**Hand-over after the visit: self-driving air disinfection robot with charging dock**

The customer runs air-cleaning machines in hospital waiting rooms and corridors. It owns them, keeps its own technicians and pays for every repair. It wants a robot that drives through the rooms by itself, cleans the air by photocatalysis (titanium dioxide under ultraviolet light), shows messages on a curved screen and returns to its dock. We expect 200 sets a year.

- It must pass and turn round in a 600 mm gap between beds. Height at most 1,500 mm, robot at most 60 kg, screen above 1,000 mm.
- It drives at 0.5 m/s, takes 5 degree ramps and 8 mm door strips, and never goes over a stair edge.
- At least 120 m³ of air an hour, for six hours on a charge, at 150 W on average. Recharged within 10 hours. The workshop is set up for 25.6 V, so keep to that.
- No ultraviolet light may reach people, also when a technician opens the machine.
- Anyone must be able to stop it at once. One nurse must then be able to push it aside, even with an empty battery.
- Filters and lamps are changed on the ward with hand tools, without taking the machine apart. Battery and drive wheels must be replaceable singly in the workshop.
- Dry indoor rooms, wiped daily with disinfectant.
- The dock may stand out 200 mm from the wall. The rooms are rented, so nothing may be screwed to wall or floor. Mains is 220 V, with a GB 1002 socket.

Works cost should stay under 35,000 yuan a set, including the first year's share of tooling. Processes and suppliers are open.

## Design

**What the gap between beds decides**

Turning in 600 mm comes first. If I put the drive axle 150 mm behind the middle of a 490 mm base, the front edge sweeps a radius of almost 400 mm. So the two driven wheels stand on the centre line, 360 mm apart, and the base is round. The skirt is 493 mm across. The corners of the charging panel reach furthest, at about 253 mm from the axis, so the robot sweeps 506 mm. That leaves 47 mm on each side for steering error. If I spent it all on a wider, steadier base, the robot would scrape the beds.

A 5 degree ramp asks 50 × 9.81 × sin 5° = 43 N. Small worm-gear motors would hold there without a brake, but nobody could push the robot with them. I take bought 5.5 inch hub motors. At 5 N m and a 70 mm radius the pair gives 143 N, and 82 rpm is 0.6 m/s. Each has a spring-applied brake of 3 N m, so the two hold 86 N without current. A release button beside the stop button feeds the brakes straight from the battery, ahead of every switch. No hand lever reaches the brakes inside the closed hubs, so a flat battery would leave the robot stuck. A holder with eight lithium cells, on the top plate under the shoulder, then feeds the button, and nothing else.

**Six wheels on a floor with door strips**

Four castors on a 400 mm circle keep the robot upright. With six rigid wheels, a door strip under the castors would lift the driven tyres. So each motor hangs in a milled aluminium carrier that slides 10 mm up and down on two stainless posts. Four springs of about 3.4 N/mm are pressed 16 mm short, which gives 220 N. With 73 N of drive units, the tyres carry 293 N and the castors 197 N.

At an 8 mm strip, the front castors carry 98 N and need 98 × 18.3 / 17 = 105 N of push. The tyres grip with 0.6 × 293 = 176 N. When they reach the strip themselves, they need 293 × 0.0325 = 9.5 N m together, just under their rated 10. Stronger springs would grip better, but would unload the castors that stop the robot from rocking. A hydraulic damper in each carrier calms it.

Each wheel stands 43 mm outboard of its posts. At 150 N that is 6.5 N m, or about 98 N across bushes 66 mm apart. A sideways skid adds 0.6 × 150 × 0.126 = 11.3 N m. Even one 12 mm post alone would then see 17,800 / 170 = 105 N/mm², about half its yield. An aluminium cap with two M6 screws clamps each axle, so a wheel comes out from below by itself.

**Energy and weight**

Six hours at 150 W is 900 Wh. In lead-acid that weighs about 26 kg and takes the robot to 68 kg. A 25.6 V, 40 Ah lithium iron phosphate pack holds 1,024 Wh in 8.2 kg. It lies low in the middle, under two straps that stay on when it slides out forwards.

The chassis and deck plates are 4 mm steel, laser-cut: cheap, and their weight lies low. The tower frame above them is aluminium: bent sheet, and four sawn 20 × 20 slot profiles as uprights.

**Light stays in, air gets out**

A reactor lying across the tower would put intake and outlet at one height, and the robot would breathe its own exhaust. I stack it upright instead. Air enters low at the rear, rises through a duct of 210 × 244 mm, and leaves at the top through the rear cover and the side strips. On its way it passes a coarse filter, a carbon filter and three coated honeycomb panels. Two pairs of 18 W lamps lie midway between the panels, so the middle panel is lit from both sides.

At 120 m³/h the air moves at 0.66 m/s through the panels. Two staggered baffles overlap by 61 mm and block the straight view to the fan. The 39 mm slot between them is the tightest place in the duct, at about 4 m/s, a velocity head of only some 10 Pa. The filters screen the lower end.

The 175 mm fan hangs at the top and sucks, so a leaking duct joint draws air in. A foam seal on its shelf parts outlet from intake. Every lead that passes the fan is tied to an upright.

For service there is one door at the rear with two screws, and behind it a hatch with six. The cassettes slide on rails and the lamps pull out by hand. A switch under the hatch cuts the lamp relay and a transistor in series with it.

**Covers for two hundred sets**

The tower covers are 686 mm high. Steel moulds of that size do not pay back over 200 sets at 35,000 yuan. Bent steel of 1 mm would weigh about 6.5 kg round the tower against 2.6 kg for 3 mm ABS, and it cannot follow the shoulder's double curve. So the large covers are vacuum-formed ABS, trimmed on a router. One tool forms both skirt halves, and a damaged half is replaced alone.

Formed walls vary inside, so I mill flat seats for the lugs that hold the tower covers. Those lugs, 16 a set, are worth a small mould. So are the head, which needs a true seat for the screen, and the contact panels, used on both robot and dock.

**Seeing at shin height**

A lidar on the head would look over beds and chairs. I put it in a 33 mm slot between skirt and upper ring, at the front edge, where it sees legs about 230 mm up. Feet and bed wheels lie lower and are left to the depth camera, which looks down ahead; its blind spot near the skirt has to be worked out. The four pillars that cross the slot stand behind it, and the front two hide about 8 degrees each. All cables cross in one 40 mm tube at the rear, which hides about 6.5 degrees. Two ultrasonic sensors cover the rear.

Four drop sensors on bent tabs of the deck plate look over the skirt. They see the floor 184 mm ahead of the leading castors. Stopping from 0.6 m/s at 1.5 m/s² takes 120 mm, which leaves 64 mm, or 0.1 s, for the electronics.

**A dock that only leans**

The dock rests on a 4 mm steel foot. Its heels and two buffers 200 mm up touch the wall, above the line where the robot pushes. Two sprung contacts travel 6 mm before four rubber bumpers land. Its board switches the current on only when it finds the robot.

**Putting it together**

The chassis gets castors, columns, battery and power board, then the drive units from above, and the sensor plate closes the base. Skirt halves and deck follow, so the base can be test-driven before the tower goes on, with a spare stop button plugged in for the tower's. The tower frame comes as one unit with duct and fan, then cassettes, lamps and covers. Sockets on a board differ unless their pin-outs match. Two like power sockets would let the charging strips' lead be swapped with the tower's, which would make the bare strips live, so power comes in on pins and goes out from sleeves. The stop button sits on the frame, so the tower's rear cover comes off without unplugging it.

**Check against the note**

- Gap of 600 mm: met as drawn, 506 mm swept; to be worked out again with the wider base and the switching edge. Height: met, about 1,334 mm. Screen: met, from about 1,220 mm.
- Mass: met by estimate, 50 kg, which leaves at most 10 kg for ballast and all else that is added.
- Speed: met on the level, 0.6 m/s; missed down a slope, at 0.4 m/s for the sake of stair edges. That stays open: the drop sensors must look further ahead, or the buyer be asked whether 0.4 m/s will do there. Ramp: met, 143 N driving and 86 N braked against 43 N.
- Door strips of 8 mm: to be tested, best taken rolling.
- Stair edges: to be tested. On paper the robot stops 64 mm short on level floor, less the delay. Down a slope 0.6² / 1.6 = 225 mm would exceed the 184 mm seen, so the controller has a tilt sensor on its board and keeps to 0.4 m/s there, which takes 0.4² / 1.6 = 100 mm.
- Airflow: to be tested.
- 25.6 V: met. Six hours: with about 2 Ah kept for brake release, 973 Wh last 6.5 h at 150 W. Driving without a pause at full fan, with full voltage on the open brakes, the lamps, fan and brakes alone would take (3.2 + 1.3 + 0.8) × 25.6 = 136 W, and with the computer's 15 W already 151 W. So the motor driver holds the open brakes at half voltage, which saves 15 W, and the reactor board slows the fan to suit 120 m³/h. That leaves at most 136 W before sensors and motion, against the 162 W that six hours allow. Both power and time are to be tested. The brakes are ordered to stay open at 12 V, but their diode leaves them 12 − 0.4 = 11.6 V, so the driver must hold at 12.4 V or more, or the order must ask for less.
- Recharge: 40 Ah at 5 A takes 8 h, but 40 / 4.4 = 9.1 h if the computer's 15 W stays on, so it should sleep in the dock to leave time for the tapering end, which is to be tested.
- Ultraviolet: leakage to be tested; the hatch switch cuts the lamps, but if it sticks they stay lit with the hatch off. A second switch in series must be added.
- Stop: missed for people in front, since the only button is at the rear; the front needs one too, in the same circuit.
- Push aside: provided, also with a fully flat battery. At 0.8 A the eight cells give about 8 × 2.6 = 20.8 V, two diodes take 0.8 V of it, and the brakes are ordered to open from 18 V. That and the pushing force are to be tested. The cells are renewed at the yearly service, with the shoulder off.
- Service: met. Filters and lamps come out at the rear. The battery needs both skirt halves, the front bracket and its stop removed, and its leads unplugged at the rear. A wheel comes out from below, once its cable is unplugged from the motor driver and the power board, behind the two skirt halves.
- Disinfectant on ABS: to be tested.
- Dock: met, 176 mm from the wall to the contact tips, nothing screwed down, GB 1002 plug.
- Cost: not costed; parts, labour and tooling have to be priced before release. Formed covers, the shared skirt tool, laser-cut sheet and bought drives serve it.

The weak spots are the price of a slim base. A steady push of 490 × 0.138 / 1.15 = 59 N at the shoulder tips the robot over, so a safe stand is missed. The castors must stand further out, with the drop sensors, under a wider and ballasted base. What push, braking and door strips it then copes with has to be worked out and tested, since ballast loads the castors; it costs steering room and kilos. The castors lift at 197 × 0.138 = 27 N m. With the centre of mass about 320 mm up, that is 1.7 m/s², just what the closing brakes give, so the controller keeps its ramps to 1.5, and to about 0.8 down a slope. There is no contact bumper, so a soft touch is missed too: the skirt needs a soft switching edge that cuts the drives, left out where it would touch the dock. How far it must give has to be worked out, and how hard the robot then still strikes a foot is to be tested.

The model below does not yet have the wider base, the switching edge, the front stop button or the second hatch switch, and they hold up its release.

design.py (build123d, millimetres) builds the pieces and their assembly, and ends with product, the parts list, where each made piece names the folder of its shop programs. Its other words: bodies: what moves as one, the first standing still; joins: how the copies of a body hold; joints: a tree, each at 0 in the pose drawn; stops: copies that meet at the end of a range; rolls: how it runs on the floor; springs: their two ends; cables: drawn only; order: each copy with the way it comes from, and how far; show: about six seconds of the product at work; along: threaded on before the wire is fixed; beside: lies by the product; yearly: how many are made in a year; spec: the ratings, loads, sizes and flows of such a product; drives: what moves each axis. Part 1 of 4:

FILE: design.py
"""Photocatalytic air disinfection robot with a curved screen, and its charging dock."""

import functools
import math

from build123d import *


# Metric screws, by thread size
PITCH = {3: 0.5, 4: 0.7, 5: 0.8, 6: 1}
CLEAR = {3: 3.4, 4: 4.5, 5: 5.5, 6: 6.6}
KEY = {3: 2, 4: 2.5, 5: 3, 6: 4}
SUNK_HEAD = {3: 6.7, 4: 9, 5: 11.2}
CLINCH_HOLE = {3: 4.2, 4: 5.4, 6: 8.7}
STANDOFF_HOLE, INSERT_HOLE, RIVET_HOLE = 4.2, 5, 3.3
NUT_H, LUG_SHEET = 3.2, 0.8  # an M4 nut; a ring terminal or toothed washer

# Covers of the base
WALL = 3
EDGE_BREAK = 0.3  # on the cut edges of side strips and dock foot, which a hand meets
DRAFT = 1.5  # of the deck cover's upright faces
SKIRT_Z, SKIRT_TOP, SKIRT_EDGE = 32, 212, 10
SKIRT_R, SKIRT_TOP_R = 246.5, 243  # 1 degree of draft
SKIRT_SCREW_R, SKIRT_SCREW_ANGLE = 223, 22
SKIRT_OPEN_R, SKIRT_SIDE_Z, SKIRT_SIDE_ANGLE = 170, 92, 3.5  # it parts at both sides, and each half draws off by itself
SKIRT_BRACKET_W, SKIRT_FOOT_R, SKIRT_FOOT_END, SKIRT_SLIDE = 16, 226, 6, 2.5  # the bracket slides in to suit the formed wall
SCOOP_Y, SCOOP_Z, SCOOP_TILT = -237, 185, 25
SCOOP_W, SCOOP_H, SCOOP_LIP, SCOOP_SLANT, SCOOP_CORNER, SCOOP_FLARE = 76, 50, 10, 62, 22, 55
SCOOP_BLEND, SCOOP_EDGE = 12, 6  # round its floor, and round its rim
LENS_D, LENS_X = 10, (-27, 3, 27)
RING_Z, RING_TOP, RING_R, RING_TOP_R, RING_EDGE = 245, 305, 238, 245, 4
RING_SCREW_R = 200
WINDOW_W, WINDOW_H, WINDOW_Z, WINDOW_PLAY = 51, 25, 266, 0.3
DECK_Z, DECK_RIM, DECK_TOP, DECK_R = 306, 316, 358, 242  # the ring's rim stands out below it as a ledge
DECK_SLOPE, DECK_EDGE, DECK_BLEND = 15, 8, 16

# Covers of the tower
TOWER_W, TOWER_D, FACE_R, SIDE_R, CORNER_R = 388, 320, 700, 600, 100
TOWER_Z, TOWER_TOP, SEAM = 359, 1045, 1
SIDE_GAP = 40  # between the front and the rear cover
FACET_Z, FACET_H, FACET_DEPTH = 883, 47, 3.3
GRILLE_SPAN, GRILLE_R, GRILLE_PITCH, GRILLE_HOLE = 80, 23, 5, 2.5
GRILLE_RIM_R, GRILLE_RIM_HOLE = 19, 1.5  # the outermost holes are smaller
SIDE_SLOTS, SIDE_SLOT_W, SIDE_SLOT_H, SIDE_SLOT_PITCH, SIDE_SLOT_Z = 8, 20, 8, 16, 922
SLOT_W, SLOT_H, SLOT_PITCH, SLOT_SPAN, SLOT_RIB = 100, 6, 10, 116, 6  # rear air slots
INLET_Z, INLET_ROWS, OUTLET_Z, OUTLET_ROWS = 475, 12, 915, 11
DOOR_W, DOOR_H, DOOR_Z, DOOR_CORNER, DOOR_DEEP, DOOR_GRIP = 272, 436, 604, 15, 19, (70, 16)
DOOR_LUG_W, DOOR_LUG_H, DOOR_LUG_T, DOOR_LUG_ANGLE, DOOR_SCREW_IN, DOOR_WASHER = 30, 49, 6, 6, 9, 1
MAGNET_D, MAGNET_T, MAGNET_DROP, KEEPER_T = 10, 3, 12, 0.8
TONGUE, TONGUE_LAP, TONGUE_ANGLE = (30, 28, 3), 8, 3
LUG_L, LUG_H, LUG_T, LUG_TIP, LUG_SCREW_Y = 33, 24, 4, 3, 12
SEAT_X, SEAT_CORNER, SEAT_PLAY, SIDE_STRIP_T = 191.2, 3, 0.3, 2.5  # the lugs' seats are milled, since a formed wall varies in thickness
LUG_Z, MIDDLE_LUG_Z = (394, 816, 997), 605  # the middle lugs are only held by the side strips
STOP_Z, STOP_HOLE, STOP_OPENING = 1005, 22.3, 43  # the rear cover draws off over the mushroom
RELEASE_X, RELEASE_OPENING = -55, 26  # the brake release lies sunk beside it
BAND_TOP, BAND_EDGE = 1092, 7
BAND_DRAFT = 1.1
NECK_Z, NECK_R, HEAD_TILT = 1218, 75, 6
SHOULDER = [(1076, 207), (1092, 195), (1107, 180), (1121, 160), (1134, 136), (1150, 112), (1174, 93), (1197, 81), (1218, 75), (1232, 73)]  # height, half width
SHOULDER_LUG_W, SHOULDER_LUG_H, SHOULDER_LUG_Z, SHOULDER_LUG_END, SHOULDER_SCREW_Y = 32, 49, 1020, 9, 8

# Head
HEAD_R, HEAD_TOP_R, HEAD_H, HEAD_WALL, HEAD_FLOOR = 75.5, 76.5, 98, 3.5, 2.5
SCREEN_T, SCREEN_EDGE = 1.2, 15
CAP_H, CAP_EDGE, CAP_WALL, CAP_RIB = 11, 4, 3, 3
HEAD_POST_R, HEAD_POST_L = 55, 90
NECK_HOLE, NECK_HOLE_Y = 35, 30  # passes either plug of the head's lead
DISPLAY_BOARD, DISPLAY_HOLES, DISPLAY_Y, DISPLAY_Z = (70, 50), (62, 42), -15, 12

# Frame of the base
CHASSIS_Z, CHASSIS_R, PLATE_T = 70, 240, 4
SENSOR_R, SENSOR_T, SENSOR_FRONT = 232, 5, 210
DECK_PLATE_R = 225
COLUMN_D, COLUMN_SPAN = 20, 220
PILOT, PILOT_HOLE, PILOT_L, PILOT_SHORT = 10, 10.3, 3.5, 2.3  # two short ones share a hole in the sensor plate
RISER_D, RISER_NECK, RISER_SPAN = 22, 16, (300, 90)
TUBE_D, TUBE_BORE, TUBE_PILOT, TUBE_Y = 40, 34, 37, 160
PAD_D, PAD_T, PAD_GAP = 32, 5, 4
HARNESS_X, GROMMET_HOLE = 150, 20
WELL, WELL_CORNER = (190, 196), 15  # the way from the service door down to the computer and the controller
CHASSIS_TOP = CHASSIS_Z + PLATE_T
SENSOR_TOP = SKIRT_TOP - WALL
SENSOR_Z = SENSOR_TOP - SENSOR_T
DECK_PLATE_Z = RING_Z + WALL
DECK_PLATE_TOP = DECK_PLATE_Z + PLATE_T

# Running gear
WHEEL_D, WHEEL_W, TRACK, TRAVEL = 140, 45, 360, 10
BELL_D, BELL_END = 100, 36  # the hub's outer end, which holds the brake
BACK_IRON_D, BACK_IRON_BORE, BACK_IRON_W, BACK_IRON_Z = 112, 102, 26, -12  # the steel ring behind the hub's magnets
TEETH, TOOTH_W, TOOTH_ROOT, TOOTH_SHOE, TOOTH_GAP = 24, 6.5, 31, 46, 2  # the stator's teeth: count, width, radii of root and shoe, and the gap between shoes
AXLE_D, AXLE_FLATS, AXLE_END, AXLE_SHOULDER, AXLE_PLAY = 15, 13, 61, 27, 0.1  # axle of a 5.5 inch hub motor
CARRIER_L, CARRIER_W, CARRIER_H, CARRIER_RISE, CARRIER_NOTCH = 132, 32, 76, 18, (56, 44)
CLAMP_L, CLAMP_H, CLAMP_GAP, CLAMP_SPAN = 52, 19, 1, 34
POST_D, POST_HEAD, POST_SPAN, POST_PLAY, POST_HOLE = 12, 18, 96, 0.1, 9
POST_PILOT, POST_HEAD_HOLE = 8.7, 5.8  # play at both ends, so that the posts take their line from the carrier before their screws are tightened
BUSH_D, BUSH_L, BUSH_FLANGE, BUSH_RIM, BUSH_TIGHT = 14, 12, 20, 1, 0.04
BUMP_D, BUMP_T = 19, 3
SPRING_D, SPRING_WIRE, SPRING_COILS, SPRING_FREE = 26, 2.2, 5, 56  # they put more of the weight on the tyres than on the castors, for grip at a threshold
DAMPER_D, DAMPER_L, DAMPER_ROD, DAMPER_STROKE, DAMPER_STUDS = 15, 52, 6, 25, (8, 14)  # M5 studs: into the carrier, and through the sensor plate
DAMPER_HOLE = 5.8  # wide, so that the rod finds its line before its nut is tightened
CASTER_R, CASTER_ANGLE, CASTER_HOLES, CASTER_D, CASTER_TRAIL = 200, 50, 48, 50, 15  # 60 x 60 plate castor, as far out as it can swing
AXLE_Z = WHEEL_D / 2
POST_X = TRACK / 2 - AXLE_SHOULDER - CARRIER_W / 2
CARRIER_Z = AXLE_Z + CARRIER_RISE
CARRIER_TOP = CARRIER_Z + CARRIER_H
POST_SHOULDER = CARRIER_TOP + BUSH_RIM + TRAVEL + BUMP_T
SPRING_L = SENSOR_Z - CARRIER_TOP
DAMPER_Z, DAMPER_THREAD = CARRIER_TOP - CARRIER_NOTCH[1], DAMPER_STUDS[0] + 2

# Units and brackets in the base
BATTERY, BATTERY_LEADS = (176, 244, 108), (-22, 84, 4)  # where the leads leave: x, height, and the length of their strain relief
TRAY_T, TRAY_LIP, TRAY_GUIDE_L, TRAY_PLAY = 2, 14, 110, 0.5
STRAP_W, STRAP_Y, STRAP_FOOT, STRAP_SCREW_X, STRAP_PAD = 24, 75, 24, 102, 3
BATTERY_STOP, BATTERY_STOP_SCREW = (120, 26, 24), (45, -140)
BRACKET_T, STOUT_T = 2, 3  # the stout ones take knocks from outside
FRONT_Y, FRONT_W, FRONT_SHELF_W, FRONT_FOOT, FRONT_SCREW = -160, 142, 90, 32, (57, -180)
LIDAR_D, LIDAR_Y, LIDAR_Z, LIDAR_H, LIDAR_HOLES = 55, -191, 198, 44, (36, 20)
RANGER, RANGER_BACK, RANGER_SPAN = (68, 18, 12), 19, 78
DRIVER, DRIVER_HOLES, DRIVER_Z = (144, 92, 31), (128, 72), 126
REAR_Y, REAR_FOOT, REAR_SCREW = 232, 25, (35, 215)
PANEL, PANEL_HOLES, PANEL_Z, PANEL_WALL, PANEL_CORNER, PANEL_OPENING = (110, 90, 15), (90, 70), 130, 2.5, 8, (74, 72)
STRIP, STRIP_Y, STUD_SPAN = (70, 12, 1.5), (-22, 2), 50
EYE_Y, BARREL_D, BARREL_HOLE = 23, 19, 19.25  # beacon and docking receiver face each other; switch and bulkhead plugs have the same barrel
SWITCH_ANGLE, SWITCH_Z = 55, 150
FLOOR_SENSOR_D, FLOOR_SENSOR_L, FLOOR_SENSOR_EYE = 12, 30, 16  # the eye is its hole in the ring's underside
FLOOR_SENSOR_ANGLE, FLOOR_SENSOR_TILT = 55, 40  # over the skirt's edge, each sees the floor 200 ahead of a castor and 40 outside a tyre
SENSOR_TAB_R, SENSOR_TAB_W, SENSOR_TAB_L, SENSOR_TAB_HOLE, SENSOR_TAB_RELIEF = 194, 28, 34, 21, 5  # bent up from the deck plate; length and hole count from the bend
SONAR_D, SONAR_Z, SONAR_ANGLE = 20, 150, 30
CAMERA, CAMERA_Y, CAMERA_SPAN, CAMERA_FOOT, CAMERA_RISE, CAMERA_TILT = (60, 20, 14), -210, 44, 24, 20, 20  # it looks down, at the floor ahead
COMPUTER, COMPUTER_HOLES, COMPUTER_Y = (120, 100, 40), (136, 70), -85
PLUG_HOLE = (16, 9)  # passes the plug of a sensor

# Circuit boards: size, holes apart, and the sockets (kind, x, y, angle); a board's sockets differ in kind unless they have the same pin-out, and power goes out from sleeves (F)
BOARD_T, BOARD_CORNER, BOARD_LIFT = 1.6, 3, 10
POWER_BOARD, POWER_HOLES, POWER_Y = (184, 78), (120, 66), 167
POWER_SOCKETS = {"battery": ("XT60", BATTERY_LEADS[0], -24, 0), "drives": ("XT60F", -86, 0, 90), "tower": ("XT30F", 6.5, 0, -90), "charge": ("XT30", 10, 29, -90),
                 "computer": ("VH2", 70, -12, -90), "switch": ("PH4", 36, -33, 0), "link": ("XH12", 36, 33, 0), "docking": ("XH4", 74, 33, 0),
                 "driver brakes": ("XH3", 84, 3, 0), "left brake": ("XH2", 84, 18, 0), "release": ("XH5", 68, 3, 0), "right brake": ("XH2", 68, 18, 0)}
CONTROL_BOARD, CONTROL_HOLES, CONTROL_AT = (100, 64), (90, 54), (-45, 45)
CONTROL_SOCKETS = {"link": ("XH12", -23.5, 26, 0), "driver": ("XH5", 1.5, 26, 0), "left sonar": ("XH4", 32.5, 26, 0), "right sonar": ("XH4", 17, 26, 0),
                   "tower": ("XH6", 44, 0, 90), "computer": ("XH3", 0, -26, 0),
                   "front right": ("XH4", 16, -26, 0), "front left": ("XH4", 31.5, -26, 0), "rear left": ("XH4", 31.5, -17.5, 0), "rear right": ("XH4", 31.5, -9, 0)}
REACTOR_BOARD, REACTOR_HOLES, REACTOR_Z, REACTOR_LIFT = (116, 97), (104, 85), 632.5, 8
REACTOR_SOCKETS = {"supply": ("XT30", -4, -41, 0), "bus": ("XH6", 17, -41, 0), "lamps": ("XT30F", -50, -8, -90), "door": ("XH2", 51, 0, 90),
                   "fan": ("XH4", -20, 41, 0), "stop": ("XH5", 0, 41, 0), "dust": ("PH4", 36, -41, 0)}
DOCK_BOARD, DOCK_HOLES, DOCK_BOARD_Z = (110, 60), (98, 48), 200
DOCK_SOCKETS = {"charger": ("XT30", -49, -6, -90), "contacts": ("XT30F", -22, -24, 180), "beacon": ("XH3", 26, -24, 0), "button": ("XH4", 8, -24, 0)}
XH_WAYS, XH_PITCH = (2, 3, 4, 5, 6, 12), 2.5  # JST XH
SOCKET = {**dict.fromkeys(("XT60", "XT60F"), (16, 8.4, 24)), **dict.fromkeys(("XT30", "XT30F"), (10.4, 5.4, 18)), "VH2": (7.9, 8.5, 16.5), "PH4": (9.9, 4.5, 8), **{f"XH{ways}": (ways * XH_PITCH + 2.4, 5.8, 10) for ways in XH_WAYS},
          "USB-A": (16, 8, 28), "USB-C": (12, 6.5, 20), "mains": (22, 15, 24), "angled": (18, 12, 28)}
SOCKET_PINS = {**dict.fromkeys(("XT60", "XT60F"), (7.2, 4.5, 0)), **dict.fromkeys(("XT30", "XT30F"), (5, 1.8, 0)), "VH2": (3.96, 1.7, 0.55)}  # apart, hole, and how far off the middle

# Frame of the tower
SHELF_T, SHELF_INSET, EAR_W, EAR_RELIEF = 4, 6, 44, 4
SEAL_T, SEAL_INSET, SEAL_OPENINGS = 5, 2, [(248, 256, 8), (336, 124, 0)]  # each opening: across, along, and its middle's y
FAN_SHELF_Z, TOP_PLATE_Z = 845, 1036
UPRIGHT, UPRIGHT_SPAN = 20, (282, 176)  # 20 x 20 slot 6 profile
FLOOR_Z = DECK_TOP + PAD_GAP
FLOOR_TOP = FLOOR_Z + SHELF_T
FAN_SHELF_TOP = FAN_SHELF_Z + SHELF_T
EAR_X = SEAT_X - LUG_T
STOP_PLUG_AT, BULKHEAD_BACK, BULKHEAD_L, TOWER_CABLE_D = (154, 44), 20, 46, 5
BUTTON_TAB_Y, BUTTON_TAB_W, BUTTON_TAB_Z = 151, 156, 980  # bent down from the top plate, behind the rear cover
CELLS, CELLS_SPAN, CELLS_Y, CELLS_LEAD = (84, 80, 28), 100, -50, (-125, 50)  # they open the brakes when the battery is flat; their lead passes the top plate beside the lining
TIE_W, TIE_T, TIE_Z = 3.6, 1.2, (912, 968)  # ties hold every lead that passes the fan to an upright
LINING, LINING_HOLE = (220, 200, 10), 30
LID, LID_HOLES = (206, 232), (120, 216)

# Reactor
DUCT_W, DUCT_D, DUCT_T, DUCT_FLANGE, DUCT_SCREW_Y = 210, 244, 1.2, 23, 100
DUCT_RIVET_Z, HATCH_SCREW_Z, DOOR_SWITCH_Z = (400, 530, 740, 820), (480, 625, 770), 700
HATCH_Z, HATCH_TOP, HATCH_T = 457, 785, 3  # it comes straight out through the door
GUIDE_PIN_D, GUIDE_PIN_L, GUIDE_PIN_PLAY, GUIDE_PIN_TIGHT, GUIDE_PIN_Z = 6, 40, 0.4, 0.08, 740  # the pins carry the hatch before its pads meet the lamps
HANDLE_SPAN, HANDLE_H, HANDLE_D, HANDLE_Z = 96, 28, 8, 638
GASKET_T, GASKET_GAP, GASKET_STOP = 2.5, 1.6, 12  # washers in the gasket stop its squeeze
CASSETTE, CASSETTE_Z, CASSETTE_NOSE = (207, 244, 25), (460, 495, 535, 620, 705), 3
RAIL_T, RAIL_W, RAIL_L, RAIL_PLAY, RAIL_FLARE_L, RAIL_FLARE = 1, 12, 232, 0.6, 11, 15
LINTEL_Z, LINTEL_H, LINTEL_TAB, LINTEL_RIVETS = 805, 78, 32, 50
BAFFLE_Z, BAFFLE_D, BAFFLE_LIP, BAFFLE_RIVETS = (765, 805), 152, 18, 110
LAMP_X, LAMP_Z, LAMP_L, HOLDER, HOLDER_SPAN = 52, (590, 675), 220, (50, 28, 22), 36  # 2G11 lamp and holder
CUP, CUP_H, CUP_WALL, CUP_FLOOR, CUP_LEAD, CUP_FLARE = (39.5, 18), 24, 3, 2, 5, 3.5  # takes 2G11 lamps from 210 to 221 long
CUP_PEG_D, CUP_PEG_SPAN = 4, 24
BALLAST = (92, 46, 26)
DUCT_H = FAN_SHELF_Z - FLOOR_TOP
DUCT_X = DUCT_W / 2 + DUCT_T
FLANGE_X = DUCT_W / 2 + 13
HATCH_Y = DUCT_D / 2 + GASKET_GAP
FAN_D, FAN_HOLES_R, FAN_POST_SPAN, FAN_POST_L, BUFFER = 175, 29, 150, 60, 15
FAN_PLATE, FAN_PLATE_T = 210, 3  # it roofs the wheel
INLET_D, INLET_HOLES_R = 126, 73
FAN_PLATE_Z = FAN_SHELF_TOP + FAN_POST_L + BUFFER
SPEAKER_W, SPEAKER_CUT, SPEAKER_HOLES, SPEAKER_FOAM = 52, 48, 42, 6
SPEAKER_Y = FACET_DEPTH + WALL - TOWER_D / 2 + 2 + 0.75 * SPEAKER_FOAM
SPEAKER_BRACKET_W, SPEAKER_FOOT, SPEAKER_SCREW = 150, 24, (66, -131)
DUST, DUST_AT, DUST_SPAN = (48, 36, 12), (36, 420), 58  # in the duct's mouth, ahead of the filters

# Dock
DOCK_L, DOCK_D, DOCK_AT, DOCK_ANGLE = 320, 108, (-304, -508), -2
DOCK_H = 260
DOCK_BUTTON_X, DOCK_BUTTON_D = 112, 12
DOCK_FOOT_Z, DOCK_FOOT_T, DOCK_FRAME_W, DOCK_FRAME_Y, DOCK_FRAME_FOOT = 3, 4, 130, -41, 24
DOCK_HEEL_W, WALL_BUFFER, BUFFER_POST, BUFFER_STUD = 250, 10, 40, 10  # the heels and two buffers above the contacts bear on the wall
DOCK_WINDOW, DOCK_BACK_SIZE, DOCK_BACK_T, DOCK_BACK_Z = (136, 150), (156, 194), 2, 113  # the leads are plugged through the window, which the back then shuts
DOCK_TAB_W, DOCK_TAB_H, DOCK_TOP_TAB_W, DOCK_SCREW_X, DOCK_SCREW_Z = 80, 34, 64, 22, (26, 200)
DOCK_BASE_SCREW, DOCK_FEET, DOCK_EARTH, DOCK_GLAND = (45, -26), (220, 128, 0, 26), (100, -12), (90, 34)
CHARGER, CHARGER_HOLES, CHARGER_AT = (150, 52, 70), (166, 30), (-45, 12)
PLUNGER_D, PLUNGER_L, PLUNGER_TIP, PLUNGER_RISE, PLUNGER_STROKE = 10, 26, 14, 14, 10  # the bumpers land after 6 mm of the stroke
DOCK_FLOOR = DOCK_FOOT_Z + DOCK_FOOT_T
DOCK_HEEL = DOCK_BACK_T + BUFFER_POST + WALL_BUFFER
PLUG_AT = (-487, 265)

UP, DOWN = (Align.CENTER, Align.CENTER, Align.MIN), (Align.CENTER, Align.CENTER, Align.MAX)
X, Y, Z = Vector(1, 0, 0), Vector(0, 1, 0), Vector(0, 0, 1)


def sin(angle):
    return math.sin(math.radians(angle))


def cos(angle):
    return math.cos(math.radians(angle))


def tan(angle):
    return math.tan(math.radians(angle))


def grid(across, along, x=0, y=0):
    """The four corners of a rectangle about (x, y)."""
    return [(x + i * across / 2, y + j * along / 2) for i in (1, -1) for j in (-1, 1)]


def circle_of(radius, count, start=0):
    return [(radius * cos(start + 360 * k / count), radius * sin(start + 360 * k / count)) for k in range(count)]


def at(point, axis=Z, across=None):
    """A place at a point, with its z along axis."""
    return Plane(origin=point, x_dir=across, z_dir=axis).location


def on(points, z, axis=Z):
    return [at((x, y, z), axis, X) for x, y in points]


def front(y=0, z=0):
    """An upright plane seen from the front: x to the right, y up."""
    return Plane((0, y, z), X, -Y)


def rear(y=0, z=0):
    return Plane((0, y, z), -X, Y)


def side(x=0, z=0):
    """An upright plane seen from +x: its x runs to the rear, y up."""
    return Plane((x, 0, z), Y, X)


def skirt_radius(z):
    return SKIRT_R + (SKIRT_TOP_R - SKIRT_R) * (z - SKIRT_Z) / (SKIRT_TOP - SKIRT_Z)


def ring_radius(z):
    return RING_R + (RING_TOP_R - RING_R) * (z - RING_Z) / (RING_TOP - RING_Z)


def rear_face(angle, z):
    """The plane that touches the rear cover at an angle from its middle."""
    return Plane((FACE_R * sin(angle), TOWER_D / 2 - FACE_R * (1 - cos(angle)), z), (-cos(angle), sin(angle), 0), (sin(angle), cos(angle), 0))


# Patterns and planes that several pieces share
SCOOP = Plane((0, SCOOP_Y, SCOOP_Z), X, (0, -cos(SCOOP_TILT), sin(SCOOP_TILT)))
RANGER_SEAT = SCOOP.offset(-RANGER_BACK)
CAMERA_SEAT = Plane((0, CAMERA_Y - CAMERA_RISE * sin(CAMERA_TILT), DECK_PLATE_TOP + CAMERA_RISE * cos(CAMERA_TILT)), X, (0, -cos(CAMERA_TILT), -sin(CAMERA_TILT)))
NECK = Location((0, 0, NECK_Z), (-HEAD_TILT, 0, 0))
DOCK = Location(DOCK_AT, (0, 0, DOCK_ANGLE))
COLUMNS, RISERS, UPRIGHTS = grid(COLUMN_SPAN, COLUMN_SPAN), grid(*RISER_SPAN), grid(*UPRIGHT_SPAN)
POSTS, CASTERS = grid(2 * POST_X, POST_SPAN), grid(2 * CASTER_R * cos(CASTER_ANGLE), 2 * CASTER_R * sin(CASTER_ANGLE))
CASTER_PLATES = [at((x, y, CHASSIS_Z), Z, (x, y, 0)) for x, y in CASTERS]
CASTER_SCREWS = [tuple((plate * Pos(p)).position)[:2] for plate in CASTER_PLATES for p in grid(CASTER_HOLES, CASTER_HOLES)]
DAMPERS = [(POST_X, 0), (-POST_X, 0)]
SENSOR_TABS = [Rot(0, 0, a) for a in (-FLOOR_SENSOR_ANGLE, FLOOR_SENSOR_ANGLE, 180 + FLOOR_SENSOR_ANGLE, 180 - FLOOR_SENSOR_ANGLE)]  # front left, rear left, front right, rear right
SENSOR_TAB = Location((SENSOR_TAB_R, 0, 0), (0, -FLOOR_SENSOR_TILT, 0))  # the underside of a tab, with x from the bend outward
FLOOR_SENSORS = [Pos(0, 0, DECK_PLATE_Z) * turn * SENSOR_TAB * Pos(SENSOR_TAB_HOLE, 0) for turn in SENSOR_TABS]
SENSOR_EYE_R = SENSOR_TAB_R + SENSOR_TAB_HOLE / cos(FLOOR_SENSOR_TILT) + WALL / 2 * tan(FLOOR_SENSOR_TILT)
STRAP_SCREWS = grid(2 * STRAP_SCREW_X, 2 * STRAP_Y)
FRONT_SCREWS, REAR_SCREWS, BATTERY_STOP_SCREWS, SPEAKER_SCREWS, DOCK_BASE_SCREWS = (
    [(x, y), (-x, y)] for x, y in (FRONT_SCREW, REAR_SCREW, BATTERY_STOP_SCREW, SPEAKER_SCREW, DOCK_BASE_SCREW))
SKIRT_SCREWS = grid(2 * SKIRT_SCREW_R * cos(SKIRT_SCREW_ANGLE), 2 * SKIRT_SCREW_R * sin(SKIRT_SCREW_ANGLE))
SKIRT_SIDES = [Rot(0, 0, a) for a in (-SKIRT_SIDE_ANGLE, 180 + SKIRT_SIDE_ANGLE, SKIRT_SIDE_ANGLE, 180 - SKIRT_SIDE_ANGLE)]  # front, front, rear, rear
SKIRT_SEAT, SWITCH_SEAT = (Rot(0, 0, turn) * at((skirt_radius(z), 0, z), (SKIRT_TOP - SKIRT_Z, 0, SKIRT_R - SKIRT_TOP_R), Y) for turn, z in ((0, SKIRT_SIDE_Z), (90 - SWITCH_ANGLE, SWITCH_Z)))
SKIRT_FEET = grid(2 * SKIRT_FOOT_R * cos(SKIRT_SIDE_ANGLE), 2 * SKIRT_FOOT_R * sin(SKIRT_SIDE_ANGLE))
RING_SCREWS = circle_of(RING_SCREW_R, 4, 45)
CAMERA_SCREWS = [(s * CAMERA_SPAN / 2, CAMERA_Y + CAMERA_FOOT - 8) for s in (1, -1)]
DECK_SCREWS = CAMERA_SCREWS + grid(*COMPUTER_HOLES, 0, COMPUTER_Y)
POWER_POSTS, CONTROL_POSTS = grid(*POWER_HOLES, 0, POWER_Y), grid(*CONTROL_HOLES, *CONTROL_AT)
HARNESS = [(HARNESS_X, 0), (-HARNESS_X, 0)]
DUCT_SCREWS, FAN_POSTS = grid(2 * FLANGE_X, 2 * DUCT_SCREW_Y), grid(FAN_POST_SPAN, FAN_POST_SPAN)
INLET_SCREWS, FAN_SCREWS = circle_of(INLET_HOLES_R, 4), circle_of(FAN_HOLES_R, 4, 45)
DUST_SEAT = at((DUCT_W / 2, *DUST_AT), -X, Y)
DUST_HOLES = [(s * DUST_SPAN / 2, 0) for s in (1, -1)]
CELLS_HOLES, CELLS_SCREWS = ([(s * CELLS_SPAN / 2, y) for s in (1, -1)] for y in (0, CELLS_Y))
HEAD_POSTS = circle_of(HEAD_POST_R, 3, 90)
LAMPS = [(s * LAMP_X, z) for z in LAMP_Z for s in (1, -1)]
HATCH_SCREWS = [(s * FLANGE_X, z) for z in HATCH_SCREW_Z for s in (1, -1)]
GUIDE_PINS = [(s * FLANGE_X, GUIDE_PIN_Z) for s in (1, -1)]
HANDLE_SCREWS = [(0, HANDLE_Z + s * HANDLE_SPAN / 2) for s in (1, -1)]
DUCT_RIVETS = [(s * FLANGE_X, z) for z in DUCT_RIVET_Z for s in (1, -1)]
BAFFLE_Y = [s * (DUCT_D - BAFFLE_D - 1) / 2 for s in (1, -1)]
BAFFLE_HOLES = [(y + s * BAFFLE_RIVETS / 2, z - BAFFLE_LIP + 7) for y, z in zip(BAFFLE_Y, BAFFLE_Z) for s in (1, -1)]
LINTEL_HOLES = [(DUCT_D / 2 - LINTEL_TAB + 10, LINTEL_Z + s * LINTEL_RIVETS / 2) for s in (1, -1)]
WALL_POSTS = grid(*REACTOR_HOLES, 0, REACTOR_Z)
GRILLE = {d: [(i * GRILLE_PITCH, j * GRILLE_PITCH) for j in range(-4, 5) for i in range(-4, 5) if inner <= math.hypot(i, j) * GRILLE_PITCH < outer]
          for d, inner, outer in ((GRILLE_HOLE, 0, GRILLE_RIM_R), (GRILLE_RIM_HOLE, GRILLE_RIM_R, GRILLE_R))}
SONARS = [Plane((skirt_radius(SONAR_Z) * sin(a), skirt_radius(SONAR_Z) * cos(a), SONAR_Z), z_dir=(sin(a), cos(a), 0)) for a in (SONAR_ANGLE, -SONAR_ANGLE)]
DOOR_SILL, DOOR_TOP = DOOR_Z - DOOR_H / 2, DOOR_Z + DOOR_H / 2
DOOR_SEATS = [rear_face(s * DOOR_LUG_ANGLE, DOOR_TOP - DOOR_SCREW_IN).location for s in (1, -1)]
COVER_SEATS = (*LUG_Z, MIDDLE_LUG_Z)
DOCK_SCREWS = [(s * DOCK_SCREW_X, z) for z in DOCK_SCREW_Z for s in (1, -1)]
CHARGER_SCREWS = grid(*CHARGER_HOLES, *CHARGER_AT)

# The plugs of the bought units: kind, and place on the unit
PLUGS = {
    "Motor driver": {name: ("angled", at((-s * DRIVER[0] / 2, y, 14), X * -s, Y)) for name, s, y in (("left", 1, 9), ("right", -1, 9), ("supply", -1, 34), ("bus", 1, 34))},
    "Lidar": {"lead": ("XH4", at((0, 12, 0), -Z, X))},
    "Ranging module": {"lead": ("XH4", at((18, 0, 0), -Z, X))},
    "Camera": {"lead": ("USB-C", at((0, 0, 0), -Z, X))},
    "Dust sensor": {"lead": ("XH4", at((0, 0, 0), -Z, X))},
    "Computer": {"supply": ("XT30", at((48, COMPUTER[1] / 2, 28), Y, X)), "ranger": ("USB-A", at((32, COMPUTER[1] / 2, 18), Y, X)), "lidar": ("USB-A", at((12, COMPUTER[1] / 2, 18), Y, X)),
                 "camera": ("USB-A", at((0, -COMPUTER[1] / 2, 28), -Y, X)), "controller": ("USB-A", at((-COMPUTER[0] / 2, -15, 28), -X, Y)), "head": ("XH6", at((-COMPUTER[0] / 2, 15, 16), -X, Y))},
    "Ballast": {name: ("XH4", at((x, y, BALLAST[2]), Z, X)) for name, x, y in (("left", -34, 6), ("right", -34, -6), ("supply", -14, -16), ("through", 22, 0))},
    "Display board": {"lead": ("XH12", at((0, -DISPLAY_BOARD[1] / 2 + 15, BOARD_T + 6), Z, X))},
    "Charger": {"mains": ("mains", at((CHARGER[0] / 2, 3, DOCK_GLAND[1] - DOCK_FLOOR), X, Z)), "output": ("XT30", at((CHARGER[0] / 2, 0, 53), X, Y))},
}


def tower_outline(inset=0):
    """The tower's section: a convex front and back, convex sides, and round corners."""
    face, flank = Vector(0, TOWER_D / 2 - FACE_R), Vector(TOWER_W / 2 - SIDE_R, 0)
    a, b, way = FACE_R - CORNER_R, SIDE_R - CORNER_R, flank - face
    along = (a * a - b * b + way.length ** 2) / (2 * way.length)
    corner = face + way.normalized() * along + way.normalized().rotate(Axis.Z, -90) * math.sqrt(a * a - along * along)
    p, q = (corner + (corner - centre).normalized() * (CORNER_R - inset) for centre in (face, flank))
    ends = [(q.X, -q.Y), (q.X, q.Y), (p.X, p.Y), (-p.X, p.Y), (-q.X, q.Y), (-q.X, -q.Y), (-p.X, -p.Y), (p.X, -p.Y)]
    with BuildSketch() as outline:
        with BuildLine():
            for k, radius in enumerate((SIDE_R, CORNER_R, FACE_R, CORNER_R) * 2):
                RadiusArc(ends[k], ends[(k + 1) % 8], inset - radius)
        make_face()
    return outline.sketch


def bent(t, *path, r=None):
    """The section of a sheet t thick that lies to the left of a path, bent at an inside radius r (t if left out)."""
    near = [Vector(p) for p in path]
    lefts = [(b - a).normalized().rotate(Axis.Z, 90) for a, b in zip(near, near[1:])]
    far = [p + (u + v) * (t / (1 + u.dot(v))) for p, u, v in zip(near, lefts[:1] + lefts, lefts + lefts[-1:])]
    with BuildSketch() as section:
        Polygon(*near, *far[::-1], align=None)
        for k in range(1, len(near) - 1):
            inner, outer = (far[k], near[k]) if lefts[k - 1].cross(lefts[k]).Z > 0 else (near[k], far[k])
            fillet(section.vertices().sort_by_distance(inner)[0], r or t)
            fillet(section.vertices().sort_by_distance(outer)[0], (r or t) + t)
    return section.sketch


def air_slots(rows, z):
    with BuildSketch() as slots:
        with Locations((0, z)):
            with GridLocations(SLOT_SPAN, SLOT_PITCH, 2, rows), GridLocations((SLOT_W + SLOT_RIB) / 2, 0, 2, 1):
                SlotOverall((SLOT_W - SLOT_RIB) / 2, SLOT_H)
    return slots.sketch


def door_outline(seam=0):
    with BuildSketch() as outline:
        with Locations((0, DOOR_Z)):
            RectangleRounded(DOOR_W - 2 * seam, DOOR_H - 2 * seam, DOOR_CORNER - seam)
    return outline.sketch


def tapped_hole(d, depth):
    """A blind thread along -z, with the core drill's three pitches more."""
    with BuildPart() as hole:
        Cylinder(d / 2, depth, align=DOWN)
        Cylinder((d - PITCH[d]) / 2, depth + 3 * PITCH[d], align=DOWN)
    return hole.part


def plug_hole():
    with BuildSketch() as hole:
        RectangleRounded(*PLUG_HOLE, 2)
    return hole.sketch


def lug_seats(wide, places):
    """Seats for lugs in both side walls, seen from the shell's open end."""
    with BuildSketch() as seats:
        with Locations(*[(s * (SEAT_X - 2 * SEAT_CORNER), place) for s in (1, -1) for place in places]):
            RectangleRounded(4 * SEAT_CORNER, wide + 2 * SEAT_CORNER + SEAT_PLAY, SEAT_CORNER + 0.2)
    return seats.sketch


# ---------------------------------------------------------------- covers of the base

@functools.cache
def skirt_body(inset=0):
    """The skirt as a solid, or with an inset the room inside it."""
    with BuildPart() as body:
        with BuildSketch(Plane.XZ) as half:
            Polygon((0, SKIRT_Z), (SKIRT_R - inset, SKIRT_Z), (SKIRT_TOP_R - inset, SKIRT_TOP - inset), (0, SKIRT_TOP - inset), align=None)
            fillet(half.vertices().group_by(Axis.Y)[-1].sort_by(Axis.X)[-1], SKIRT_EDGE - inset)
        revolve(axis=Axis.Z)
        with BuildPart(mode=Mode.SUBTRACT) as scoop:
            for rise in (0, 24):  # its sides flare
                grow = rise * tan(SCOOP_FLARE) + inset * tan((90 - SCOOP_FLARE) / 2)
                with BuildSketch(SCOOP.offset(rise - inset)) as floor:
                    wide = SCOOP_W / 2 + SCOOP_H / tan(SCOOP_SLANT)
                    Polygon((-SCOOP_W / 2, -SCOOP_LIP), (SCOOP_W / 2, -SCOOP_LIP), (wide, SCOOP_H - SCOOP_LIP), (-wide, SCOOP_H - SCOOP_LIP), align=None)
                    if grow:
                        offset(amount=grow, kind=Kind.INTERSECTION)
                    fillet(floor.vertices().group_by(Axis.Y)[0], SCOOP_CORNER + grow)
            loft(ruled=True)
            fillet(scoop.faces().sort_by(Axis(SCOOP.origin, SCOOP.z_dir))[0].edges(), SCOOP_BLEND + inset)
        fillet(body.edges(Select.NEW), SCOOP_EDGE - inset)
    return body.part


def skirt_opening(way):
    """What is cut from the top of the front (-1) or the rear (1) half: the middle, and a notch for the lidar or the cable tube."""
    with BuildSketch() as opening:
        Circle(SKIRT_OPEN_R)
        y, d = (TUBE_Y, TUBE_D) if way > 0 else (LIDAR_Y, LIDAR_D)
        SlotCenterPoint((0, y / 2), (0, y), d + 2)
        with Locations((0, -way * (SKIRT_OPEN_R + 10))):
            Rectangle(4 * SKIRT_OPEN_R, 2 * SKIRT_OPEN_R, mode=Mode.SUBTRACT)
        fillet([v for v in opening.vertices() if way * v.Y < 0], 4)
    return opening.sketch


def panel_opening():
    with BuildSketch() as opening:
        RectangleRounded(PANEL[0] + 2 * SEAM, PANEL[1] + 2 * SEAM, PANEL_CORNER + SEAM)
    return opening.sketch


def skirt_half(way):
    with BuildPart() as half:
        add(skirt_body())
        add(skirt_body(WALL), mode=Mode.SUBTRACT)
        with BuildSketch(Plane.XY.offset(SKIRT_TOP)):
            add(skirt_opening(way))
            with Locations(*SKIRT_SCREWS):
                Circle(CLEAR[4] / 2)
        extrude(amount=-WALL, mode=Mode.SUBTRACT)
        with Locations(*[turn * SKIRT_SEAT for turn in SKIRT_SIDES]):  # countersunk
            Cylinder(CLEAR[3] / 2, 4 * WALL, mode=Mode.SUBTRACT)
            Cone(0, SUNK_HEAD[3], SUNK_HEAD[3], mode=Mode.SUBTRACT)
        split(bisect_by=Plane((0, way * SEAM / 2, 0), z_dir=Y * way))
    return half.part


def make_front_skirt():
    with BuildPart() as skirt:
        add(skirt_half(-1))
        with Locations(*[SCOOP.location * Pos(x, 0) for x in LENS_X]):
            Cylinder(LENS_D / 2, 4 * WALL, mode=Mode.SUBTRACT)
    return skirt.part


def make_rear_skirt():
    with BuildPart() as skirt:
        add(skirt_half(1))
        extrude(rear(SKIRT_R, PANEL_Z) * panel_opening(), amount=-20, mode=Mode.SUBTRACT)
        with Locations(*SONARS):
            Cylinder(SONAR_D / 2, 4 * WALL, mode=Mode.SUBTRACT)
        with Locations(SWITCH_SEAT):
            Cylinder(BARREL_HOLE / 2, 4 * WALL, mode=Mode.SUBTRACT)
    return skirt.part


def make_skirt_bracket():  # its leg leans with the skirt
    leg = [(skirt_radius(z) - WALL - 0.15, z) for z in (CHASSIS_TOP, SKIRT_SIDE_Z + 8)]
    with BuildPart() as bracket:
        extrude(front() * bent(STOUT_T, (SKIRT_FOOT_R - SKIRT_FOOT_END, CHASSIS_TOP), *leg), amount=SKIRT_BRACKET_W / 2, both=True)
        with BuildSketch(Plane.XY.offset(CHASSIS_TOP)):
            with Locations((SKIRT_FOOT_R + SKIRT_SLIDE / 2, 0)):
                SlotCenterToCenter(SKIRT_SLIDE, CLEAR[4])
        extrude(amount=STOUT_T, mode=Mode.SUBTRACT)
        with Locations(SKIRT_SEAT):
            Cylinder(1.5, 3 * STOUT_T, align=DOWN, mode=Mode.SUBTRACT)
    return bracket.part


def ring_body(inset=0):
    with BuildPart() as body:
        with BuildSketch(Plane.XZ) as half:
            Polygon((0, RING_Z + inset), (ring_radius(RING_Z + inset) - inset, RING_Z + inset), (RING_TOP_R - inset, RING_TOP), (0, RING_TOP), align=None)
            fillet(half.vertices().group_by(Axis.Y)[0].sort_by(Axis.X)[-1], RING_EDGE - inset)
        revolve(axis=Axis.Z)
    return body.part


def ring_openings():
    with BuildSketch() as openings:
        with Locations(*COLUMNS):
            Circle(COLUMN_D / 2 + 0.5)
        with Locations((0, TUBE_Y)):
            Circle(TUBE_D / 2 + 1)
        with Locations(*RISERS):
            Circle(6.5)
        with Locations(*[turn * Pos(SENSOR_EYE_R, 0) for turn in SENSOR_TABS]):
            Circle(FLOOR_SENSOR_EYE / 2)
    return openings.sketch


def make_upper_ring():
    with BuildPart() as ring:
        add(ring_body())
        add(ring_body(WALL), mode=Mode.SUBTRACT)
        with BuildSketch(Plane.XY.offset(RING_Z)):
            add(ring_openings())
            with Locations(*RING_SCREWS, *DECK_SCREWS):
                Circle(CLEAR[4] / 2)
        extrude(amount=WALL, mode=Mode.SUBTRACT)
        with BuildSketch(front(-RING_TOP_R, WINDOW_Z)):
            SlotOverall(WINDOW_W, WINDOW_H)
        extrude(amount=-15, mode=Mode.SUBTRACT)
    return ring.part


def make_camera_window():
    """Smoked acrylic, bent to the ring's radius; its outer face touches z = 0."""
    with BuildPart() as window:
        with BuildSketch(Plane.XZ):
            with Locations((0, -ring_radius(WINDOW_Z))):
                Circle(ring_radius(WINDOW_Z))
                Circle(ring_radius(WINDOW_Z) - WALL, mode=Mode.SUBTRACT)
        extrude(amount=WINDOW_H, both=True)
        with BuildSketch():
            SlotOverall(WINDOW_W - 2 * WINDOW_PLAY, WINDOW_H - 2 * WINDOW_PLAY)
        extrude(amount=-10, mode=Mode.INTERSECT)
    return window.part


def deck_body(inset=0):
    """A shallow cone that flows into a collar of the tower's section."""
    rim, crown = DECK_RIM - inset / cos(DECK_SLOPE), DECK_R - TOWER_D / 2 + 20
    with BuildPart() as body:
        with BuildSketch(Plane.XZ) as half:
            top = rim + crown * tan(DECK_SLOPE)
            Polygon((0, DECK_Z), (DECK_R - inset, DECK_Z), (DECK_R - inset - (DECK_RIM - DECK_Z) * tan(DRAFT), rim + inset * tan(DECK_SLOPE)), (DECK_R - crown, top), (0, top), align=None)
            fillet(half.vertices().sort_by(Axis.X)[-2], DECK_EDGE - inset)
        revolve(axis=Axis.Z)
        loft([Plane.XY.offset(z) * tower_outline(inset - (DECK_TOP - z) * tan(DRAFT)) for z in (DECK_Z, DECK_TOP - inset)], ruled=True)
        foot = [e for e in body.edges() if DECK_RIM < e.bounding_box().min.Z and e.bounding_box().max.Z < top and math.hypot(*tuple(e @ 0.5)[:2]) < DECK_R - 20]
        fillet(foot, DECK_BLEND + inset)
        if not inset:
            fillet(body.edges().group_by(Axis.Z)[-1], WALL - 1)
    return body.part


def deck_openings():
    with BuildSketch() as openings:
        RectangleRounded(*WELL, WELL_CORNER)
        with Locations(*RISERS):
            Circle(RISER_NECK / 2 + 0.5)
        with Locations(*HARNESS):
            Circle(GROMMET_HOLE / 2 + 3)
    return openings.sketch


def make_deck_cover():
    with BuildPart() as deck:
        add(deck_body())
        add(deck_body(WALL), mode=Mode.SUBTRACT)
        extrude(Plane.XY.offset(DECK_TOP) * deck_openings(), amount=-WALL, mode=Mode.SUBTRACT)
    return deck.part


# ---------------------------------------------------------------- covers of the tower

def tower_body(inset=0, past=0):
    """The tower as a solid, with the flat facet of the speakers sunk in its front."""
    with BuildPart() as body:
        extrude(Plane.XY.offset(TOWER_Z - past) * tower_outline(inset), amount=TOWER_TOP - TOWER_Z + 2 * past)
        with BuildSketch(side(0, FACET_Z)):
            floor, half = FACET_DEPTH + inset - TOWER_D / 2, FACET_H / 2 + inset * tan(22.5)
            Polygon((floor, -half), (floor, half), (floor - 10, half + 10), (floor - 10, -half - 10), align=None)
        extrude(amount=TOWER_W / 4, both=True, mode=Mode.SUBTRACT)
    return body.part


@functools.cache
def tower_shell():
    with BuildPart() as shell:
        add(tower_body())
        add(tower_body(WALL), mode=Mode.SUBTRACT)
    return shell.part


def make_front_cover():
    with BuildPart() as cover:
        add(tower_shell())
        split(bisect_by=front(-SIDE_GAP / 2))
        with BuildSketch(front(-TOWER_D / 2, FACET_Z)):
            with GridLocations(GRILLE_SPAN, 0, 2, 1):
                for d, holes in GRILLE.items():
                    with Locations(*holes):
                        Circle(d / 2)
        extrude(amount=-10, mode=Mode.SUBTRACT)
        extrude(front() * lug_seats(LUG_H, COVER_SEATS), amount=LUG_TIP + LUG_L, mode=Mode.SUBTRACT)
    return cover.part


def button_openings():
    with BuildSketch() as openings:
        with Locations((0, STOP_Z)):
            Circle(STOP_OPENING / 2)
        with Locations((-RELEASE_X, STOP_Z)):
            Circle(RELEASE_OPENING / 2)
    return openings.sketch


def make_rear_cover():
    with BuildPart() as cover:
        add(tower_shell())
        split(bisect_by=rear(SIDE_GAP / 2))
        with BuildSketch(rear(TOWER_D / 2)):
            add(door_outline())
            add(air_slots(OUTLET_ROWS, OUTLET_Z))
            add(button_openings())
        extrude(amount=-30, mode=Mode.SUBTRACT)
        extrude(rear() * lug_seats(LUG_H, COVER_SEATS), amount=LUG_TIP + LUG_L, mode=Mode.SUBTRACT)
    return cover.part


def door_grip():  # a notch for the fingers in the door's upper edge
    with BuildSketch() as grip:
        with Locations((0, DOOR_TOP - SEAM)):
            RectangleRounded(DOOR_GRIP[0], 2 * DOOR_GRIP[1], 8)
    return grip.sketch


def make_service_door():
    with BuildPart() as door:
        add(tower_shell())
        with BuildSketch(rear(TOWER_D / 2 - DOOR_DEEP)):
            add(door_outline(SEAM))
            add(air_slots(INLET_ROWS, INLET_Z), mode=Mode.SUBTRACT)
            add(door_grip(), mode=Mode.SUBTRACT)
        extrude(amount=DOOR_DEEP + 1, mode=Mode.INTERSECT)
        with Locations(*DOOR_SEATS):
            Cylinder(CLEAR[4] / 2, 4 * WALL, mode=Mode.SUBTRACT)
    return door.part


def make_inlet_screen():  # woven mesh, drawn with a few of its wires
    high = INLET_ROWS * SLOT_PITCH + 8
    with BuildPart() as screen:
        with BuildSketch():
            with Locations((0, TOWER_D / 2 - FACE_R)):
                Circle(FACE_R - WALL - 0.05)
                Circle(FACE_R - WALL - 0.55, mode=Mode.SUBTRACT)
        extrude(amount=high / 2, both=True)
        with BuildSketch(rear(TOWER_D / 2)):
            Rectangle(SLOT_W + 10, high)
            with GridLocations(5, 0, 20, 1):
                Rectangle(4.2, high - 10, mode=Mode.SUBTRACT)
        extrude(amount=-20, mode=Mode.INTERSECT)
    return screen.part

def side_strip_outline():
    with BuildSketch() as outline:
        with Locations((0, (TOWER_Z + TOWER_TOP) / 2)):
            Rectangle(SIDE_GAP - SEAM, TOWER_TOP - TOWER_Z)
    return outline.sketch


def side_slots():
    with BuildSketch() as slots:
        with Locations((0, SIDE_SLOT_Z)):
            with GridLocations(0, SIDE_SLOT_PITCH, 1, SIDE_SLOTS):
                RectangleRounded(SIDE_SLOT_W, SIDE_SLOT_H, 2)
    return slots.sketch


def make_side_strip():
    with BuildPart() as strip:
        with BuildSketch():
            add(side_strip_outline())
            add(side_slots(), mode=Mode.SUBTRACT)
        extrude(amount=SIDE_STRIP_T)
        chamfer(strip.edges().group_by(Axis.Z)[-1], EDGE_BREAK)
        with Locations(*[(0, z, SIDE_STRIP_T) for z in LUG_Z]):
            CounterSinkHole(CLEAR[3] / 2, SUNK_HEAD[3] / 2, counter_sink_angle=90)
    return strip.part


def make_cover_lug():  # its outer half is bonded in a seat inside a cover's edge
    with BuildPart() as lug:
        with BuildSketch():
            with Locations((LUG_TIP + LUG_L / 2, 0)):
                RectangleRounded(LUG_L, LUG_H, 2)
        extrude(amount=LUG_T, taper=1)
        with Locations((LUG_SCREW_Y, 0, LUG_T)):
            CounterSinkHole(CLEAR[4] / 2, SUNK_HEAD[4] / 2, counter_sink_angle=90)
    return lug.part


def make_door_lug():  # it holds the screw's insert, and a magnet that keeps the unscrewed door shut
    with BuildPart() as lug:
        with BuildSketch():
            with Locations((0, DOOR_LUG_H / 2 - MAGNET_DROP - MAGNET_D)):
                RectangleRounded(DOOR_LUG_W, DOOR_LUG_H, 3)
            Circle(INSERT_HOLE / 2, mode=Mode.SUBTRACT)
            with Locations((0, -MAGNET_DROP)):
                Circle(MAGNET_D / 2 + 0.1, mode=Mode.SUBTRACT)
        extrude(amount=DOOR_LUG_T)
    return lug.part


def make_door_tongue():  # two on the door reach behind the sill, and two on the sill behind the door
    with BuildPart() as tongue:
        with BuildSketch():
            with Locations((0, TONGUE[1] / 2 - TONGUE_LAP)):
                RectangleRounded(*TONGUE[:2], 4)
        extrude(amount=TONGUE[2])
    return tongue.part


def make_shoulder_lug():
    with BuildPart() as lug:
        with BuildSketch():
            with Locations((0, SHOULDER_LUG_H / 2 - SHOULDER_LUG_END)):
                RectangleRounded(SHOULDER_LUG_W, SHOULDER_LUG_H, 2)
        extrude(amount=LUG_T)
        with Locations((SHOULDER_SCREW_Y, 0, LUG_T), (-SHOULDER_SCREW_Y, 0, LUG_T)):
            CounterSinkHole(CLEAR[4] / 2, SUNK_HEAD[4] / 2, counter_sink_angle=90)
    return lug.part


def shoulder_sections(inset, count=48):
    """Sections that pass from the tower's outline to the round neck, and lean back more as they rise."""
    rim = [tower_outline().wire() @ (k / count) for k in range(count)]
    shares = [(half - NECK_R) / (TOWER_W / 2 - NECK_R) for _, half in SHOULDER]
    rows = [[p * share + p.normalized() * NECK_R * (1 - share) + Z * z for p in rim] for share, (z, _) in zip(shares, SHOULDER)]
    sections = []
    for i, (row, share, (z, _)) in enumerate(zip(rows, shares, SHOULDER)):
        below, above, points = rows[max(i - 1, 0)], rows[min(i + 1, len(rows) - 1)], []
        for j, p in enumerate(row):
            normal = (row[(j + 1) % count] - row[j - 1]).cross(above[j] - below[j]).normalized()
            level = Vector(normal.X, normal.Y) * math.copysign(1, normal.dot(p - Z * z))
            points.append(p - Z * z - level * (inset / level.length ** 2))
        curve = Edge.make_spline(points, periodic=True, parameters=list(range(count + 1)))
        sections.append(Location((0, 0, z), (-HEAD_TILT * (1 - min(share, 1)) ** 3, 0, 0)) * Face(Wire([curve])))
    return sections


@functools.cache
def shoulder_body(inset=0):
    sections, low, high = shoulder_sections(inset), TOWER_TOP + SEAM, 200
    with BuildPart() as body:
        loft([Plane.XY.offset(low) * tower_outline(inset), Plane.XY.offset(low + high) * tower_outline(inset + high * tan(BAND_DRAFT))], ruled=True)
        with BuildPart(mode=Mode.INTERSECT):
            loft(sections)
            extrude(sections[0], amount=50, dir=-Z)
        fillet([e for e in body.edges() if abs(e.bounding_box().min.Z - BAND_TOP) < 9 and abs(e.bounding_box().max.Z - BAND_TOP) < 9], BAND_EDGE - inset)
        split(bisect_by=Plane(NECK).offset(-inset), keep=Keep.BOTTOM)
    return body.part


def make_shoulder():
    with BuildPart() as shoulder:
        add(shoulder_body())
        add(shoulder_body(WALL), mode=Mode.SUBTRACT)
        with BuildSketch(Plane(NECK)):
            with Locations((0, NECK_HOLE_Y)):
                Circle(NECK_HOLE / 2)
            with Locations(*HEAD_POSTS):
                Circle(CLEAR[4] / 2)
        extrude(amount=2 * WALL, both=True, mode=Mode.SUBTRACT)
        extrude(Plane.XY.offset(SHOULDER_LUG_Z - SHOULDER_LUG_END) * lug_seats(SHOULDER_LUG_W, [0]), amount=SHOULDER_LUG_H, mode=Mode.SUBTRACT)
    return shoulder.part


# ---------------------------------------------------------------- head

def head_cone(inset=0, start=0, end=HEAD_H):
    radius = lambda z: HEAD_R - inset + (HEAD_TOP_R - HEAD_R) * z / HEAD_H
    with BuildPart() as cone:
        with Locations((0, 0, start)):
            Cone(radius(start), radius(end), end - start, align=UP, rotation=(0, 0, 90))
    return cone.part


def screen_sector(play=0):
    """All that lies in front of the screen's two upright edges, which have draft."""
    with BuildPart() as sector:
        with BuildSketch(side()):
            Polygon((-100, -1), (-SCREEN_EDGE - play, -1), (-SCREEN_EDGE - play - 1.2, HEAD_H + 1), (-100, HEAD_H + 1), align=None)
        extrude(amount=100, both=True)
    return sector.part


def head_room():
    """The hollow of the head, with the notch for the screen's flat cable."""
    with BuildPart() as room:
        add(head_cone(HEAD_WALL, HEAD_FLOOR))
        fillet(room.edges().group_by(Axis.Z)[0], 1.2)
        with Locations(*[(x, y, HEAD_FLOOR) for x, y in grid(*DISPLAY_HOLES, 0, DISPLAY_Y)]):  # bosses for the display board
            Cone(3, 2.8, DISPLAY_Z - HEAD_FLOOR, align=UP, mode=Mode.SUBTRACT)
            Cylinder(1.15, DISPLAY_Z - HEAD_FLOOR, align=UP)
        with BuildSketch(front(-HEAD_R + 10, HEAD_H)):
            Trapezoid(24, 9, 85, rotation=180, align=(Align.CENTER, Align.MIN))
        extrude(amount=15)
    return room.part


def make_head_body():
    with BuildPart() as head:
        add(head_cone())
        with BuildPart(mode=Mode.SUBTRACT):  # the screen's seat
            add(screen_sector())
            add(head_cone(SCREEN_T), mode=Mode.SUBTRACT)
        add(head_room(), mode=Mode.SUBTRACT)
        with Locations((0, NECK_HOLE_Y)):
            Cylinder(NECK_HOLE / 2, 3 * HEAD_FLOOR, mode=Mode.SUBTRACT)
        with Locations(*HEAD_POSTS):
            Cylinder(CLEAR[4] / 2, 3 * HEAD_FLOOR, mode=Mode.SUBTRACT)
    return head.part


def make_screen():
    with BuildPart() as screen:
        add(head_cone(0, 0.5, HEAD_H - 0.5))
        add(head_cone(SCREEN_T - 0.05), mode=Mode.SUBTRACT)
        add(screen_sector(0.3), mode=Mode.INTERSECT)
    return screen.part


def make_head_cap():
    bore, roof = HEAD_TOP_R - HEAD_WALL - 0.2, CAP_H - CAP_WALL
    with BuildPart() as cap:
        with BuildSketch(Plane.XZ) as half:
            Polygon((0, CAP_H), (0, roof), (bore - 0.6, roof), (bore, 0), (HEAD_TOP_R, 0), (HEAD_TOP_R - 0.8, CAP_H), align=None)
            fillet(half.vertices().sort_by_distance((HEAD_TOP_R, CAP_H))[0], CAP_EDGE)
            fillet(half.vertices().sort_by_distance((bore - 0.6, roof))[0], 1)
        revolve(axis=Axis.Z)
        with BuildSketch(Plane.XY.offset(roof)):  # ribs that centre it in the head
            with PolarLocations(bore - 2.4, 6):
                Rectangle(5.2, 1.7)
        extrude(amount=-roof - CAP_RIB, taper=1)
        drop = HEAD_H - HEAD_FLOOR - HEAD_POST_L
        with Locations(*[(x, y, -drop) for x, y in HEAD_POSTS]):  # bosses for inserts
            Cone(4.5, 4.7, roof + drop, align=UP)
            Cone(INSERT_HOLE / 2 + 0.02, INSERT_HOLE / 2 - 0.08, roof + drop, align=UP, mode=Mode.SUBTRACT)
    return cap.part


# ---------------------------------------------------------------- frame of the base

def make_chassis_plate():
    with BuildPart() as plate:
        with BuildSketch() as outline:
            Circle(CHASSIS_R)
            with BuildSketch(mode=Mode.SUBTRACT) as windows:  # for the tyre, the brake's bell, the carrier's lug and the motor cable
                for s in (1, -1):
                    with Locations((s * TRACK / 2, 0)):
                        Rectangle(WHEEL_W + 9, WHEEL_D + 12)
                    with Locations((s * (TRACK + BELL_END) / 2, 0)):
                        Rectangle(BELL_END + 7, BELL_D + 8)
                    with Locations((s * POST_X, 0)):
                        Rectangle(CARRIER_W + 10, CLAMP_L + 8)
                    with Locations((s * (POST_X - CARRIER_W), 0)):
                        Rectangle(CARRIER_W + 4, 26)
                fillet(windows.vertices(), 4)
            for d, points in ((PILOT_HOLE, COLUMNS), (POST_HOLE, POSTS), (STANDOFF_HOLE, POWER_POSTS), (CLINCH_HOLE[6], CASTER_SCREWS),
                              (4, STRAP_SCREWS + BATTERY_STOP_SCREWS + FRONT_SCREWS + REAR_SCREWS + SKIRT_FEET)):
                with Locations(*points):
                    Circle(d / 2, mode=Mode.SUBTRACT)
        extrude(amount=PLATE_T)
    return plate.part


def make_sensor_plate():
    with BuildPart() as plate:
        with BuildSketch() as outline:
            Circle(SENSOR_R)
            with Locations((0, -SENSOR_FRONT - 20)):  # clears the scoop
                Rectangle(2 * SENSOR_R, 40, mode=Mode.SUBTRACT)
            with Locations((0, LIDAR_Y - 20)):
                SlotCenterToCenter(40, LIDAR_D + 6, rotation=90, mode=Mode.SUBTRACT)
            for d, points in ((PILOT_HOLE, COLUMNS), (4, SKIRT_SCREWS), (POST_HEAD_HOLE, POSTS), (DAMPER_HOLE, DAMPERS), (TUBE_PILOT + 0.3, [(0, TUBE_Y)])):
                with Locations(*points):
                    Circle(d / 2, mode=Mode.SUBTRACT)
        extrude(amount=SENSOR_T)
    return plate.part
